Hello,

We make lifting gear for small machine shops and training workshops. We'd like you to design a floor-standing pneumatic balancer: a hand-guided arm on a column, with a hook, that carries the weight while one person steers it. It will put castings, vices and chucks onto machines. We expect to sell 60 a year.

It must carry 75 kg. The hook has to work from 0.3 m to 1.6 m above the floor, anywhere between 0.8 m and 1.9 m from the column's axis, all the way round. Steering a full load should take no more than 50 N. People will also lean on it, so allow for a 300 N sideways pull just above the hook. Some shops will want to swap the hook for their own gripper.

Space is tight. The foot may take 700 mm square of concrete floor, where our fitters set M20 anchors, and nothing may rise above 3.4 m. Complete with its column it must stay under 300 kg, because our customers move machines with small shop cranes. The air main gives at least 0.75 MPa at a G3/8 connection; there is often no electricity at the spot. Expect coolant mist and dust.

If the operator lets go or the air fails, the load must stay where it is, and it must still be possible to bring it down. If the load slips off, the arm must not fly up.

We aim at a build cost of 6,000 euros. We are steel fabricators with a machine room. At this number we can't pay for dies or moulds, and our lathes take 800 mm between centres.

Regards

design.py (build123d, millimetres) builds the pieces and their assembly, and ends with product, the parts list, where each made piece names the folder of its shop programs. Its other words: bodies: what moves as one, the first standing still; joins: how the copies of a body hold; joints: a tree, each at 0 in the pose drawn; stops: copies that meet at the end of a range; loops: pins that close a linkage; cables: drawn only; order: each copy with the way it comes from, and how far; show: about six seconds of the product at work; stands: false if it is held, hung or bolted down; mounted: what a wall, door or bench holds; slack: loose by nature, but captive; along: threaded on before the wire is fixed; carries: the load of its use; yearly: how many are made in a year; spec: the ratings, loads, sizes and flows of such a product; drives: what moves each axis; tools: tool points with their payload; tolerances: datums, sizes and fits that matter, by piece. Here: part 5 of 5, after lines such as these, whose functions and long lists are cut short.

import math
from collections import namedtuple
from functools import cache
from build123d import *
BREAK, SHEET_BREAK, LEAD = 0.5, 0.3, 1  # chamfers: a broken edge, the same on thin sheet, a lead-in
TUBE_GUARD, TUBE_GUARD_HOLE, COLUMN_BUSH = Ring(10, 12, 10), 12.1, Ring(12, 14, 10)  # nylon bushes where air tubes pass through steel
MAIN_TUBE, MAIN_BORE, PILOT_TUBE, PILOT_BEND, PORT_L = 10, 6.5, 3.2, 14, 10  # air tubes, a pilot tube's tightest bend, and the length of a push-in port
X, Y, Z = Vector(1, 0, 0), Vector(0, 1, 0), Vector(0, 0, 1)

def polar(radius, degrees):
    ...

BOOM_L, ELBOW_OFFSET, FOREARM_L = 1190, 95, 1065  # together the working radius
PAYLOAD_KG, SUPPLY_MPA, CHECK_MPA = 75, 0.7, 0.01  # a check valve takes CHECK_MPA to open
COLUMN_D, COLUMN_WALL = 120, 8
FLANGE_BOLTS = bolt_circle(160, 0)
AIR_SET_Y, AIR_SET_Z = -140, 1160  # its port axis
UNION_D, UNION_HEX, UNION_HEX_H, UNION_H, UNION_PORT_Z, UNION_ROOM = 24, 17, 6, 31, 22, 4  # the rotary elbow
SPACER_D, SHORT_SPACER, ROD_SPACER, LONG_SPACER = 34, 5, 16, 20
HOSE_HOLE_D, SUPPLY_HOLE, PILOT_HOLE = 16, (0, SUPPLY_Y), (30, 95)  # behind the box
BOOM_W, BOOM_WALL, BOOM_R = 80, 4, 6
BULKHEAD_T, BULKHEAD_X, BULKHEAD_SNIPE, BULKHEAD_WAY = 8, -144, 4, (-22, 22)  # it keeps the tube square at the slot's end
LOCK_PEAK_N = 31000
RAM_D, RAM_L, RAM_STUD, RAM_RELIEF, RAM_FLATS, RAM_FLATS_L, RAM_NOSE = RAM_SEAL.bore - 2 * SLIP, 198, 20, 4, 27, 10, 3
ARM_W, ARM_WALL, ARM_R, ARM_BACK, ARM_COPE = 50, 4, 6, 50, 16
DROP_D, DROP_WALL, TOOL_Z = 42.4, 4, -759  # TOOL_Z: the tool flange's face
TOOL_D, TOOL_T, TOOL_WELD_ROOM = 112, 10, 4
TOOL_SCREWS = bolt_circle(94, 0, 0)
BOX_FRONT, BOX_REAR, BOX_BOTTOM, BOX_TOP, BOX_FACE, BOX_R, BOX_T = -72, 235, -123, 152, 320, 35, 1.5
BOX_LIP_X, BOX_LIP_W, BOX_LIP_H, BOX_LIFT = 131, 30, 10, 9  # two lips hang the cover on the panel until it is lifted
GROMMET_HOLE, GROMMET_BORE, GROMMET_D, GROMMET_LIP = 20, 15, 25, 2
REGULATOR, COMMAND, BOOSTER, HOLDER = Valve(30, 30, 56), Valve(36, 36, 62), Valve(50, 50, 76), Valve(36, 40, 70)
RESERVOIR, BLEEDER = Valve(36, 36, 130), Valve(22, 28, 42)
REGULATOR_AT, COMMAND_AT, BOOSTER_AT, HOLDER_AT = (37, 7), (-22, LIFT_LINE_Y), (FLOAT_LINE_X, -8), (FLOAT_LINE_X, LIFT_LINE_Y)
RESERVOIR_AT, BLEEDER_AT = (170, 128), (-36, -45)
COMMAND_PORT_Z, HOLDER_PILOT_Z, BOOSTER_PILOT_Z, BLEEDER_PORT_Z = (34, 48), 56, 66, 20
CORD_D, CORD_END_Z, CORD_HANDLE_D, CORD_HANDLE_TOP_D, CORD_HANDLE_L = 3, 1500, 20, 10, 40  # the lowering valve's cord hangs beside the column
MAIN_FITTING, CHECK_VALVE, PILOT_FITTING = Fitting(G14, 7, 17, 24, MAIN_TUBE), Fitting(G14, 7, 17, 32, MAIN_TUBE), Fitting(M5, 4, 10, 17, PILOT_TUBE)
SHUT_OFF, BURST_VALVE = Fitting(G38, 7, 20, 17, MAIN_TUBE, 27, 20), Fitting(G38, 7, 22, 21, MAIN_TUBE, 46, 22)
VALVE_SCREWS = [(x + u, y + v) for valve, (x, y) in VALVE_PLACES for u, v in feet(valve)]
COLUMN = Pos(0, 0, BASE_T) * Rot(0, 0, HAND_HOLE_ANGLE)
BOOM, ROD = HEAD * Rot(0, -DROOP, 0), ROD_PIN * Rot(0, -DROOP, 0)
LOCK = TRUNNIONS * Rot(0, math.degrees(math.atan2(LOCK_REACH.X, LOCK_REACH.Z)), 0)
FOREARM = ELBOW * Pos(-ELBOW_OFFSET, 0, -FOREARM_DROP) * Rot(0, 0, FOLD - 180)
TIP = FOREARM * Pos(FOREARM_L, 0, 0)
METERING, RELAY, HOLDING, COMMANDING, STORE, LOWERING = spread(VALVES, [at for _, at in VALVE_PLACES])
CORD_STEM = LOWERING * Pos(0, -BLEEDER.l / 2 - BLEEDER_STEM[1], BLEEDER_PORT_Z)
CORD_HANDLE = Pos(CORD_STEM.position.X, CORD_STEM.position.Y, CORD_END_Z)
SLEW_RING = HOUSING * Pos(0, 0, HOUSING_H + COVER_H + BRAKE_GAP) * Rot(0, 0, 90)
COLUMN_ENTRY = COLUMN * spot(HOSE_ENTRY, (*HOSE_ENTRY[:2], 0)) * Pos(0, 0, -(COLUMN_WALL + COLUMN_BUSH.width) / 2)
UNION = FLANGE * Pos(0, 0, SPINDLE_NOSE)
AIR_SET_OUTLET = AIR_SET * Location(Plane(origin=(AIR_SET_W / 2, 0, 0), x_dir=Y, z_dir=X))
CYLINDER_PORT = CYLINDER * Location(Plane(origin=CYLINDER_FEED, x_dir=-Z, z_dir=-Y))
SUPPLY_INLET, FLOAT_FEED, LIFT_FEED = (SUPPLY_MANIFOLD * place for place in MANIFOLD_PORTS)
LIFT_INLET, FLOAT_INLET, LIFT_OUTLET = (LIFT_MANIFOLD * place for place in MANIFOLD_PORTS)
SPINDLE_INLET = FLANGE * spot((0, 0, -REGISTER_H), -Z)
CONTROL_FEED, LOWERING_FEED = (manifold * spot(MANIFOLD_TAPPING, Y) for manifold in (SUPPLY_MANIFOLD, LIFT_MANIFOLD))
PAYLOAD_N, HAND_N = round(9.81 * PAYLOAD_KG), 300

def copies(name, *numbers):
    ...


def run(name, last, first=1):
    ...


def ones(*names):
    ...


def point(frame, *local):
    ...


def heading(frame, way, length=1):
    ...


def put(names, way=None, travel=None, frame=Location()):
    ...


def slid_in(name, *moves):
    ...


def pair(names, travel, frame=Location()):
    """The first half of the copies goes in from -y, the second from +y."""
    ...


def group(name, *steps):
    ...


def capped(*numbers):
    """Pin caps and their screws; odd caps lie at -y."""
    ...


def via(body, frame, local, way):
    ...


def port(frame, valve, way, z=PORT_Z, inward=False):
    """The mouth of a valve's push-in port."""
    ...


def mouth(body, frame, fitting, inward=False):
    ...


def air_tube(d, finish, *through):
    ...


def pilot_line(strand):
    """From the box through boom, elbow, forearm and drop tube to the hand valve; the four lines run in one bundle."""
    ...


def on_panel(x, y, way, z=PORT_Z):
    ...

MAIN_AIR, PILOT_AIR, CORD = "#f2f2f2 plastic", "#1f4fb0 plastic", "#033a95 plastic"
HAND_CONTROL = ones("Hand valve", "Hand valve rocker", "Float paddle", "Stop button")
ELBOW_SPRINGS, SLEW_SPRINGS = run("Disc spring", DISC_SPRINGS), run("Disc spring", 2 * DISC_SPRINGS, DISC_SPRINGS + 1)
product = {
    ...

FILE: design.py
    # There is no electric supply. Air rails:
    #   supply, tube 10: 0.7 MPa from the air set, whose setting is the load limit (90 kg), through the lockable shut-off valve, which vents, up the column and through
    #     spindle and rotary elbow to the supply manifold; a check valve guards each way from there to the cylinder, so no air runs back when the supply sags;
    #   control, tube 3.2: the supply manifold feeds the hand valve through its stop button, and three signals come back: up, down and float; each lasts only while
    #     its key is held; with the keys let go, the stop button struck, a tube cut or the supply lost, the cylinder is shut in and the load stays where it is;
    #   up, tube 10: check valve, flow regulator, command valve, cylinder manifold, burst valve, cylinder; 0.2 m/s empty and 0.13 m/s with 75 kg (100 NL/min, and 0.04 MPa
    #     to spare); on its air the hook swings to 0.4 m/s at most, under the 0.5 m/s at which the anti-jump unit locks;
    #   down: the command valve vents the cylinder through its throttle, 0.15 m/s with any load;
    #   float, tube 10: at rest the holding valve joins cylinder and reservoir, which so weighs the load and pilots the booster; the paddle seals the reservoir and joins the
    #     cylinder to the booster, fed by the other check valve, and the hand moves the load at up to 0.33 m/s (255 NL/min with 75 kg);
    #   lowering, tube 3.2: with or without supply, the cord vents cylinder and reservoir together and brings the hook down at 0.1 m/s; no setting outlasts it,
    #     so nothing moves when the supply comes back;
    #   if the cylinder's tube fails, the burst valve shuts, at 0.5 m/s with 75 kg; the rod side breathes through the silencer.
    "cables": [
        air_tube(MAIN_TUBE, MAIN_AIR, mouth("stand", AIR_SET_OUTLET, SHUT_OFF), *[via("stand", COLUMN_ENTRY, (0, 0, z), -Z) for z in (COLUMN_BUSH.width, 0)],
                 via("stand", Pos(0, 0, AIR_SET_Z), (0, 0, COLUMN_D / 2), Z), mouth("stand", SPINDLE_INLET, MAIN_FITTING, True)),
        air_tube(MAIN_TUBE, MAIN_AIR, via("head", UNION, (0, 3 - UNION_D / 2 - PORT_L, UNION_PORT_Z), -Y), on_panel(*SUPPLY_HOLE, Z, -GROMMET_LIP), mouth("head", SUPPLY_INLET, MAIN_FITTING, True)),
        air_tube(MAIN_TUBE, MAIN_AIR, mouth("head", LIFT_FEED, CHECK_VALVE), port(METERING, REGULATOR, X, inward=True)),
        air_tube(MAIN_TUBE, MAIN_AIR, port(METERING, REGULATOR, -X), port(COMMANDING, COMMAND, -Y, inward=True)),
        air_tube(MAIN_TUBE, MAIN_AIR, port(COMMANDING, COMMAND, X), mouth("head", LIFT_INLET, MAIN_FITTING, True)),
        air_tube(MAIN_TUBE, MAIN_AIR, mouth("head", FLOAT_FEED, CHECK_VALVE), port(RELAY, BOOSTER, -Y, inward=True)),
        air_tube(MAIN_TUBE, MAIN_AIR, port(RELAY, BOOSTER, Y), port(HOLDING, HOLDER, -Y, inward=True)),
        air_tube(MAIN_TUBE, MAIN_AIR, port(HOLDING, HOLDER, -X), mouth("head", FLOAT_INLET, MAIN_FITTING, True)),
        air_tube(MAIN_TUBE, MAIN_AIR, mouth("head", LIFT_OUTLET, MAIN_FITTING), on_panel(104, BOX_TOP, (0.35, 1, -0.45), 20), on_panel(130, 215, (0.35, 1, -0.05), 6),
                 mouth("head", CYLINDER_PORT, BURST_VALVE, True)),
        air_tube(PILOT_TUBE, PILOT_AIR, mouth("head", CONTROL_FEED, PILOT_FITTING), on_panel(72, 10, (0, 1, 0.4), 60), on_panel(48, 66, (-0.6, 1, -0.3), 60), *pilot_line(1)),
        air_tube(PILOT_TUBE, PILOT_AIR, port(HOLDING, HOLDER, -X, HOLDER_PILOT_Z), on_panel(66, PILOT_HOLE[1], (-1, 0.2, 0), HOLDER_PILOT_Z), *pilot_line(0)),
        air_tube(PILOT_TUBE, PILOT_AIR, port(COMMANDING, COMMAND, Y, COMMAND_PORT_Z[0]), on_panel(-6, 110, X, COMMAND_PORT_Z[0]), on_panel(14, 99, (1, -0.7, 0), COMMAND_PORT_Z[0]), *pilot_line(2)),
        air_tube(PILOT_TUBE, PILOT_AIR, port(COMMANDING, COMMAND, Y, COMMAND_PORT_Z[1]), on_panel(0, 116, X, COMMAND_PORT_Z[1]), *pilot_line(3)),
        air_tube(PILOT_TUBE, PILOT_AIR, port(HOLDING, HOLDER, X), *[on_panel(225, y, Y) for y in (HOLDER_AT[1] + PILOT_BEND, RESERVOIR_AT[1] - 2 * PILOT_BEND)], port(STORE, RESERVOIR, X, inward=True)),
        air_tube(PILOT_TUBE, PILOT_AIR, port(STORE, RESERVOIR, -X, BOOSTER_PILOT_Z), *[on_panel(128, y, -Y, BOOSTER_PILOT_Z) for y in (RESERVOIR_AT[1] - PILOT_BEND, BOOSTER_AT[1] + 20)],
                 port(RELAY, BOOSTER, -X, BOOSTER_PILOT_Z, True)),
        air_tube(PILOT_TUBE, PILOT_AIR, mouth("head", LOWERING_FEED, PILOT_FITTING), on_panel(50, 128, -X), on_panel(-30, 128, -X, BLEEDER_PORT_Z),
                 *[on_panel(-54, y, -Y, BLEEDER_PORT_Z) for y in (104, 40)], port(LOWERING, BLEEDER, Y, BLEEDER_PORT_Z, True)),
        {"d": CORD_D, "finish": CORD, "through": [via("head", CORD_STEM, (0, 0, 0), -Y), via("cord handle", CORD_HANDLE, (0, 0, -CORD_HANDLE_L / 2), -Z)]},
    ],
    "order": [
        put("Base plate-1"), put("Column-1", Z, 30), *[put(f"Gusset-{k + 1}", (*polar(1, 45 + 90 * k), 1), 60) for k in range(4)], put("Column flange-1", Z, 20),
        *[put(f"Flange rib-{k + 1}", (*polar(1, 90 * k), 0), 50) for k in range(4)], put("Air set bracket-1", -Y, 30), put("Column bush-1", Z, 15, COLUMN_ENTRY),
        group("air set", put("Air set-1"), put(ones("Shut-off valve", "Shut-off lever"), X, 15)), put("@air set", -Y, 30), put(run("Air set screw", 2), -Y, 12),

        group("slew",
              put("Slew spindle-1"), put("Main fitting-1", -Z, 15),
              group("slew housing", put("Slew housing-1"), put(ones("Slew bearing cup", "Slew bearing cone"), -Z, 40), put("Slew seal-1", -Z, 15), *pair(run("Housing dowel", 4), 15)),
              put("@slew housing", Z, 120), put(["Slew bearing cup-2", "Slew bearing cone-2"], Z, 60), put("Tab washer-1", Z, 40), put("Slew nut-1", Z, 40),
              group("slew cover", put("Slew cover-1"), put("Anchor pin-2", Z, 10)), put("@slew cover", Z, 40), put(run("Slew cover screw", 4), Z, 30),
              group("slew brake", put("Slew brake ring-1"), put("Brake nut-2", -Y, 12, SLEW_RING), *[put(name, Y, 10, SLEW_RING) for name in ["Brake washer-2", *SLEW_SPRINGS]],
                    put("Slew brake screw-1", Y, 40, SLEW_RING)), put("@slew brake", Z, 20)),
        put("@slew", Z, 40), *[slid_in(f"Flange bolt-{k + 1}", -75 * Z, Vector(bolt) * 2) for k, bolt in enumerate(FLANGE_BOLTS)],
        put(run("Flange washer", 4), Z, 40), put(run("Flange nut", 4), Z, 38), put(run("Flange lock nut", 4), Z, 27),
        put("Hand hole cover-1", X, 15, COLUMN), put(run("Hand hole screw", 2), X, 12, COLUMN),

        group("carriage", put("Carriage-1"), put("Rod button-1", Z, 10), put("Keeper plate-1", Z, 35), put(run("Keeper screw", 2), Z, 15)),
        group("guide", put("Guide side plate-1"), put("Linear guide rail-1", -Y, 20), put(run("Linear guide screw", 6), -Y, 30), put("Linear guide block-1", Z, 130),
              put("@carriage", -Y, 20), put(run("Carriage short screw", 4), -Y, 85), put(run("Roof rail", 2), -X, 100), put(run("Roof rail screw", 4), Z, 35),
              put("Jaw rail-1", -Y, 50), put(run("Jaw rail screw", 2), -Z, 30)),
        put("@guide", Y, 120), put(copies("Housing screw", 3, 4), Y, 40),
        put(run("Head stay", 3), -Y, 20), put(run("Stay washer", 6, 4), Y, 10), put(run("Stay screw", 6, 4), Y, 35),
        group("cylinder", put("Cylinder seat-1"), *[put(copies("Buffer stud", k) + copies("Buffer pad", k), -Z, 15) for k in (2, 3)], put(ones("Lift cylinder", "Lift piston"), Z, 80),
              put(run("Cylinder bolt", 4), -Z, 40), put(ones("Burst valve", "Silencer"), -Y, 15)),
        put("@cylinder", Z, 80), put(run("Seat dowel", 2), Y, 25), put(run("Seat screw", 6, 4), Y, 30),
        group("buffer plate", put("Buffer plate-1"), put(ones("Buffer stud", "Buffer pad"), Z, 15)), put("@buffer plate", -Z, 40), put(run("Buffer plate screw", 6, 4), Y, 25),

        group("anti-jump unit",
              put("Trunnion block-1"), put("Oil reservoir-1", -Z, 15, LOCK), *pair(run("Trunnion bush", 2), 20),
              group("pressure tube", put("Pressure tube-1"), put("Ram seal-1", -Z, 40, LOCK), put("Back-up ring-1", -Z, 35, LOCK), put("Ram bush-1", -Z, 30, LOCK), put("Ram wiper-1", -Z, 10, LOCK),
                    put("Valve ball-1", Z, 35, LOCK), put("Valve seat-1", Z, 20, LOCK), put("Lock ring-1", Z, 80, LOCK), put("O-ring-1", Z, 45, LOCK)),
              put("@pressure tube", -Z, 70, LOCK),
              group("ram", put("Ram eye-1"), put("Eye bush-1", -Y, 40), put("Ram-1", Z, 25, LOCK)), put("@ram", -Z, 70, LOCK),
              put(run("Sealing ring", 2), Z, 10, LOCK), put(ones("Fill plug", "Breather plug"), Z, 15, LOCK)),
        group("boom",
              put("Root hub-1"), put("Boom tail-1", X, 40, BOOM), *pair(run("Root plate", 2), 30),
              group("boom tube", put("Boom tube-1"), put("Boom bulkhead-1", X, 120, BOOM)), put("@boom tube", -X, 150, BOOM), put("End hub-1", -X, 50, BOOM),
              slid_in("Tube guard-2", heading(BOOM, X, 40), -BULKHEAD_WAY[0] * Y, heading(BOOM, Z, BOOM_W)),
              *pair(run("Hub circlip", 2), 35), *pair(run("Hub circlip", 4, 3), 35),
              *[put(copies("Boom bearing outer", k) + copies("Boom bearing inner", k), Y, 30) for k in (2, 4)], put(ones("Root sleeve", "End sleeve"), -Y, 100),
              *[put(copies("Boom bearing outer", k) + copies("Boom bearing inner", k), -Y, 30) for k in (1, 3)],
              put("Axle-1", -Y, 40), *pair(["Roller hub-1", "Roller tyre-1", "Roller hub-2", "Roller tyre-2"], 25), *pair(run("Axle circlip", 2), 10),
              *[slid_in(f"Long spacer-{k}", way * (BOOM_W / 2 - BOOM_WALL - LONG_SPACER / 2), heading(BOOM, Z, BOOM_W)) for k, way in ((1, Y), (2, -Y))],
              put("@anti-jump unit", Z, 100, LOCK), put("Ram pin-1", -Y, 100), *capped(5, 6)),
        put("Head pin-1", Y, 160), *capped(2), put("Short spacer-2", -Y, 150), put("@boom", -Y, 160), put("Short spacer-1", -Y, 25),
        {"put": ones("Rotary elbow stem", "Rotary elbow body"), "path": [list(move) for move in ((MAIN_FITTING.stud + BREAK) * Z, 70 * X, -100 * Y)]},
        put("Box side plate-1", -Y, 20), put(run("Housing screw", 2), -Y, 40), put(run("Stay washer", 3), -Y, 10), put(run("Stay screw", 3), -Y, 35),
        put(run("Seat screw", 3), -Y, 30), put(run("Buffer plate screw", 3), -Y, 25), *capped(1), *pair(run("Trunnion pin", 2), 30), *pair(run("Trunnion screw", 8), 15),
        put("Head guard-1", (1, 0, -1), 30), put(run("Guard screw", 4), X, 12), put(run("Guard screw", 6, 5), -Z, 12),

        group("head fork", put("Fine fork block-1"), *pair(run("Long fork plate", 2), 20), *pair(["Needle cup-1", "Needle cage-1", "Needle cup-2", "Needle cage-2"], 20)),
        group("elbow fork", put("Coarse fork block-1"), *pair(run("Short fork plate", 2), 20), *pair(["Needle cup-3", "Needle cage-3", "Needle cup-4", "Needle cage-4"], 20)),
        group("rod", put("Parallel rod-1"), put("Fine lock nut-1", X, 45, ROD), put("Coarse lock nut-1", -X, 45, ROD), put("@head fork", X, 30, ROD), put("@elbow fork", -X, 30, ROD)),
        put("@rod", -X, 200, ROD), put(run("Rod spacer", 2), -X, 130), put("Head pin-2", -Y, 160), *capped(3, 4),

        group("forearm",
              put("Forearm tube-1"), group("forearm root", put("Stiffener-1"), put("Elbow shaft-1", Z, 20)), put("@forearm root", Z, 20),
              put("Tip boss-1", X, 40, TIP), put("Key bar-1", X, 20, TIP),
              slid_in("Tube guard-3", -20 * Z, heading(FOREARM, -X, 2 * ARM_BACK)),
              put("Forearm plug-1", -X, 100, TIP), *pair(run("Plug bolt", 2), 20, TIP), *pair(run("Plug screw", 4), 15, TIP), put("Stop peg-1", Z, 25),
              group("elbow brake", put("Elbow brake ring-1"), put("Brake nut-1", -Y, 12), *[put(name, Y, 10) for name in ["Brake washer-1", *ELBOW_SPRINGS]],
                    put("Elbow brake screw-1", Y, 40)), put("@elbow brake", Z, 85),
              group("elbow block", put("Elbow block-1"), put(ones("Elbow bearing cup", "Elbow bearing cone"), -Z, 35), put("Elbow seal-1", -Z, 15),
                    put("Elbow stop-1", X, 15), put(run("Elbow stop screw", 2), X, 20), put("Anchor pin-1", -Z, 15), put("Grease nipple-1", -X, 10), *pair(run("Cheek dowel", 4), 15)),
              put("@elbow block", Z, 85), put(["Elbow bearing cup-2", "Elbow bearing cone-2"], Z, 25), put("Shim-1", Z, 10), put("Elbow cap-1", Z, 15), put("Tube guard-1", Z, 15),
              put(run("Elbow cap screw", 2), Z, 25), *pair(run("Elbow cheek", 2), 20), *pair(run("Cheek screw", 8), 25)),
        put("@forearm", -X, 120), put(run("Short spacer", 4, 3), -Z, 90), put(run("Short spacer", 6, 5), Z, 60),
        put(run("Fork washer", 2), Z, 60), put("Fork sleeve-1", Z, 60), put(run("Elbow pin", 2), -Y, 130), *capped(7, 8, 9, 10),

        put(ones("Swivel bearing cup", "Swivel bearing cone"), -Z, 30), put("Swivel seal-1", -Z, 15), put(["Swivel bearing cup-2", "Swivel bearing cone-2"], Z, 75),
        group("drop tube", put("Drop tube-1"), put("Swivel shaft-1", Z, 20), put("Tool flange-1", -Z, 15), put("Swivel collar-1", Z, 70),
              put("Clip screw-1", -X, 10, TIP), put("Brake ring-1", Z, 75), put("Brake washer-3", Y, 10, TIP), put("Brake washer-4", -Y, 10, TIP),
              put("Wave washer-1", Y, 10, TIP), put("Brake screw-1", Y, 40, TIP), put("Brake nut-3", -Y, 12, TIP)),
        put("@drop tube", -Z, 75), put("Swivel shim-1", Z, 60), put("Stop washer-1", Z, 60), put("Swivel nut-1", Z, 55), put("Swivel stop screw-1", Y, 15, TIP),
        group("boss cap", put("Boss cap-1"), put("Cap O-ring-1", -Z, 10)), put("@boss cap", Z, 15),
        group("hook", put("Hook flange-1"), put(run("Hook lug", 2), -Z, 20), put(ones("Hook link", "Hook", "Hook latch"), -Z, 40), put("Axle-2", -Y, 55, TIP), *pair(run("Axle circlip", 4, 3), 10, TIP)),
        put("@hook", -Z, 20), *[slid_in(f"Tool screw-{k + 1}", 30 * Z, heading(TIP, screw, TOOL_D)) for k, screw in enumerate(TOOL_SCREWS)],
        put(HAND_CONTROL, -X, 40, TIP), put(run("Hand valve screw", 2), -X, 20, TIP),

        group("supply manifold", put("Manifold-1"), put("Main fitting-2", -X, 15), put("Check valve-1", X, 15), put("Pilot fitting-1", Z, 10), put("Check valve-2", Z, 15)),
        group("cylinder manifold", put("Manifold-2"), put("Main fitting-3", -X, 15), put("Main fitting-4", X, 15), put("Pilot fitting-2", Z, 10), put("Main fitting-5", Z, 15)),
        group("panel", put("Valve panel-1"), put(run("Grommet", 2), -Y, 6), put("@supply manifold", -Y, 20), put("@cylinder manifold", -Y, 20), put(run("Manifold screw", 4), -Y, 55),
              put(ones("Flow regulator", "Volume booster", "Holding valve", "Command valve", "Pilot reservoir", "Lowering valve"), -Y, 30),
              put(run("Valve screw", len(VALVE_SCREWS)), -Y, 12)),
        put(run("Panel sleeve", 4), -Y, 15), put("@panel", -Y, 20), put(run("Panel screw", 4), -Y, 25), put("Cord handle-1", -Z, 30),
        group("cover", put("Box cover-1"), put("Cover end-1", -Z, 10), put("Cover top-1", Z, 15)), slid_in("@cover", BOX_LIFT * Z, -150 * Y),
        put(run("Cover screw", 2), -X, 12), put(run("Cover screw", 4, 3), X, 12),
    ],
    "show": [
        {"move": {"lift": 36, "elbow": -45}, "seconds": 1.3},
        {"move": {"slew": 70, "elbow": -90, "lift": 66, "swivel": 90}, "seconds": 1.6},
        {"move": {"slew": 110, "elbow": -150, "lift": 8, "swivel": -70}, "seconds": 1.6},
        {"move": {"slew": 0, "elbow": 0, "lift": 0, "swivel": 0}, "seconds": 1.7},
    ],
    # Before painting, head and elbow are bolted up with the pivot pins through both plates, and the cylinder's seat is set square to the guide's groove;
    # the dowel holes are then drilled and reamed through both pieces together, and the pieces stay a set.
    "tolerances": {"together": [["Slew housing", "Box side plate"], ["Slew housing", "Guide side plate"], ["Cylinder seat", "Guide side plate"], ["Elbow block", "Elbow cheek"]]},
    "stands": False,
    "mounted": ["Base plate-1"],
    "spec": {
        "grams": 267000,
        "loads": [{"on": "Tool flange-1", "newtons": HAND_N, "way": heading(TIP, X), "at": point(TIP, 0, 0, TOOL_Z)},
                  {"joint": "elbow", "newton_metres": round(HAND_N * FOREARM_L / 1000)}, {"joint": "swivel", "newton_metres": 20}, {"in": "Pressure tube-1", "bar": round(10 * LOCK_PEAK_N / (math.pi * RAM_D ** 2 / 4))}],
        "flows": [{"of": "air", "bar": 10 * SUPPLY_MPA, "in": point(start), "out": point(end), "bore": MAIN_BORE}
                  for start, end in ((SPINDLE_INLET, UNION), (SUPPLY_INLET, FLOAT_FEED), (LIFT_INLET, LIFT_OUTLET))],  # up the slew spindle, and through both manifolds
    },
}
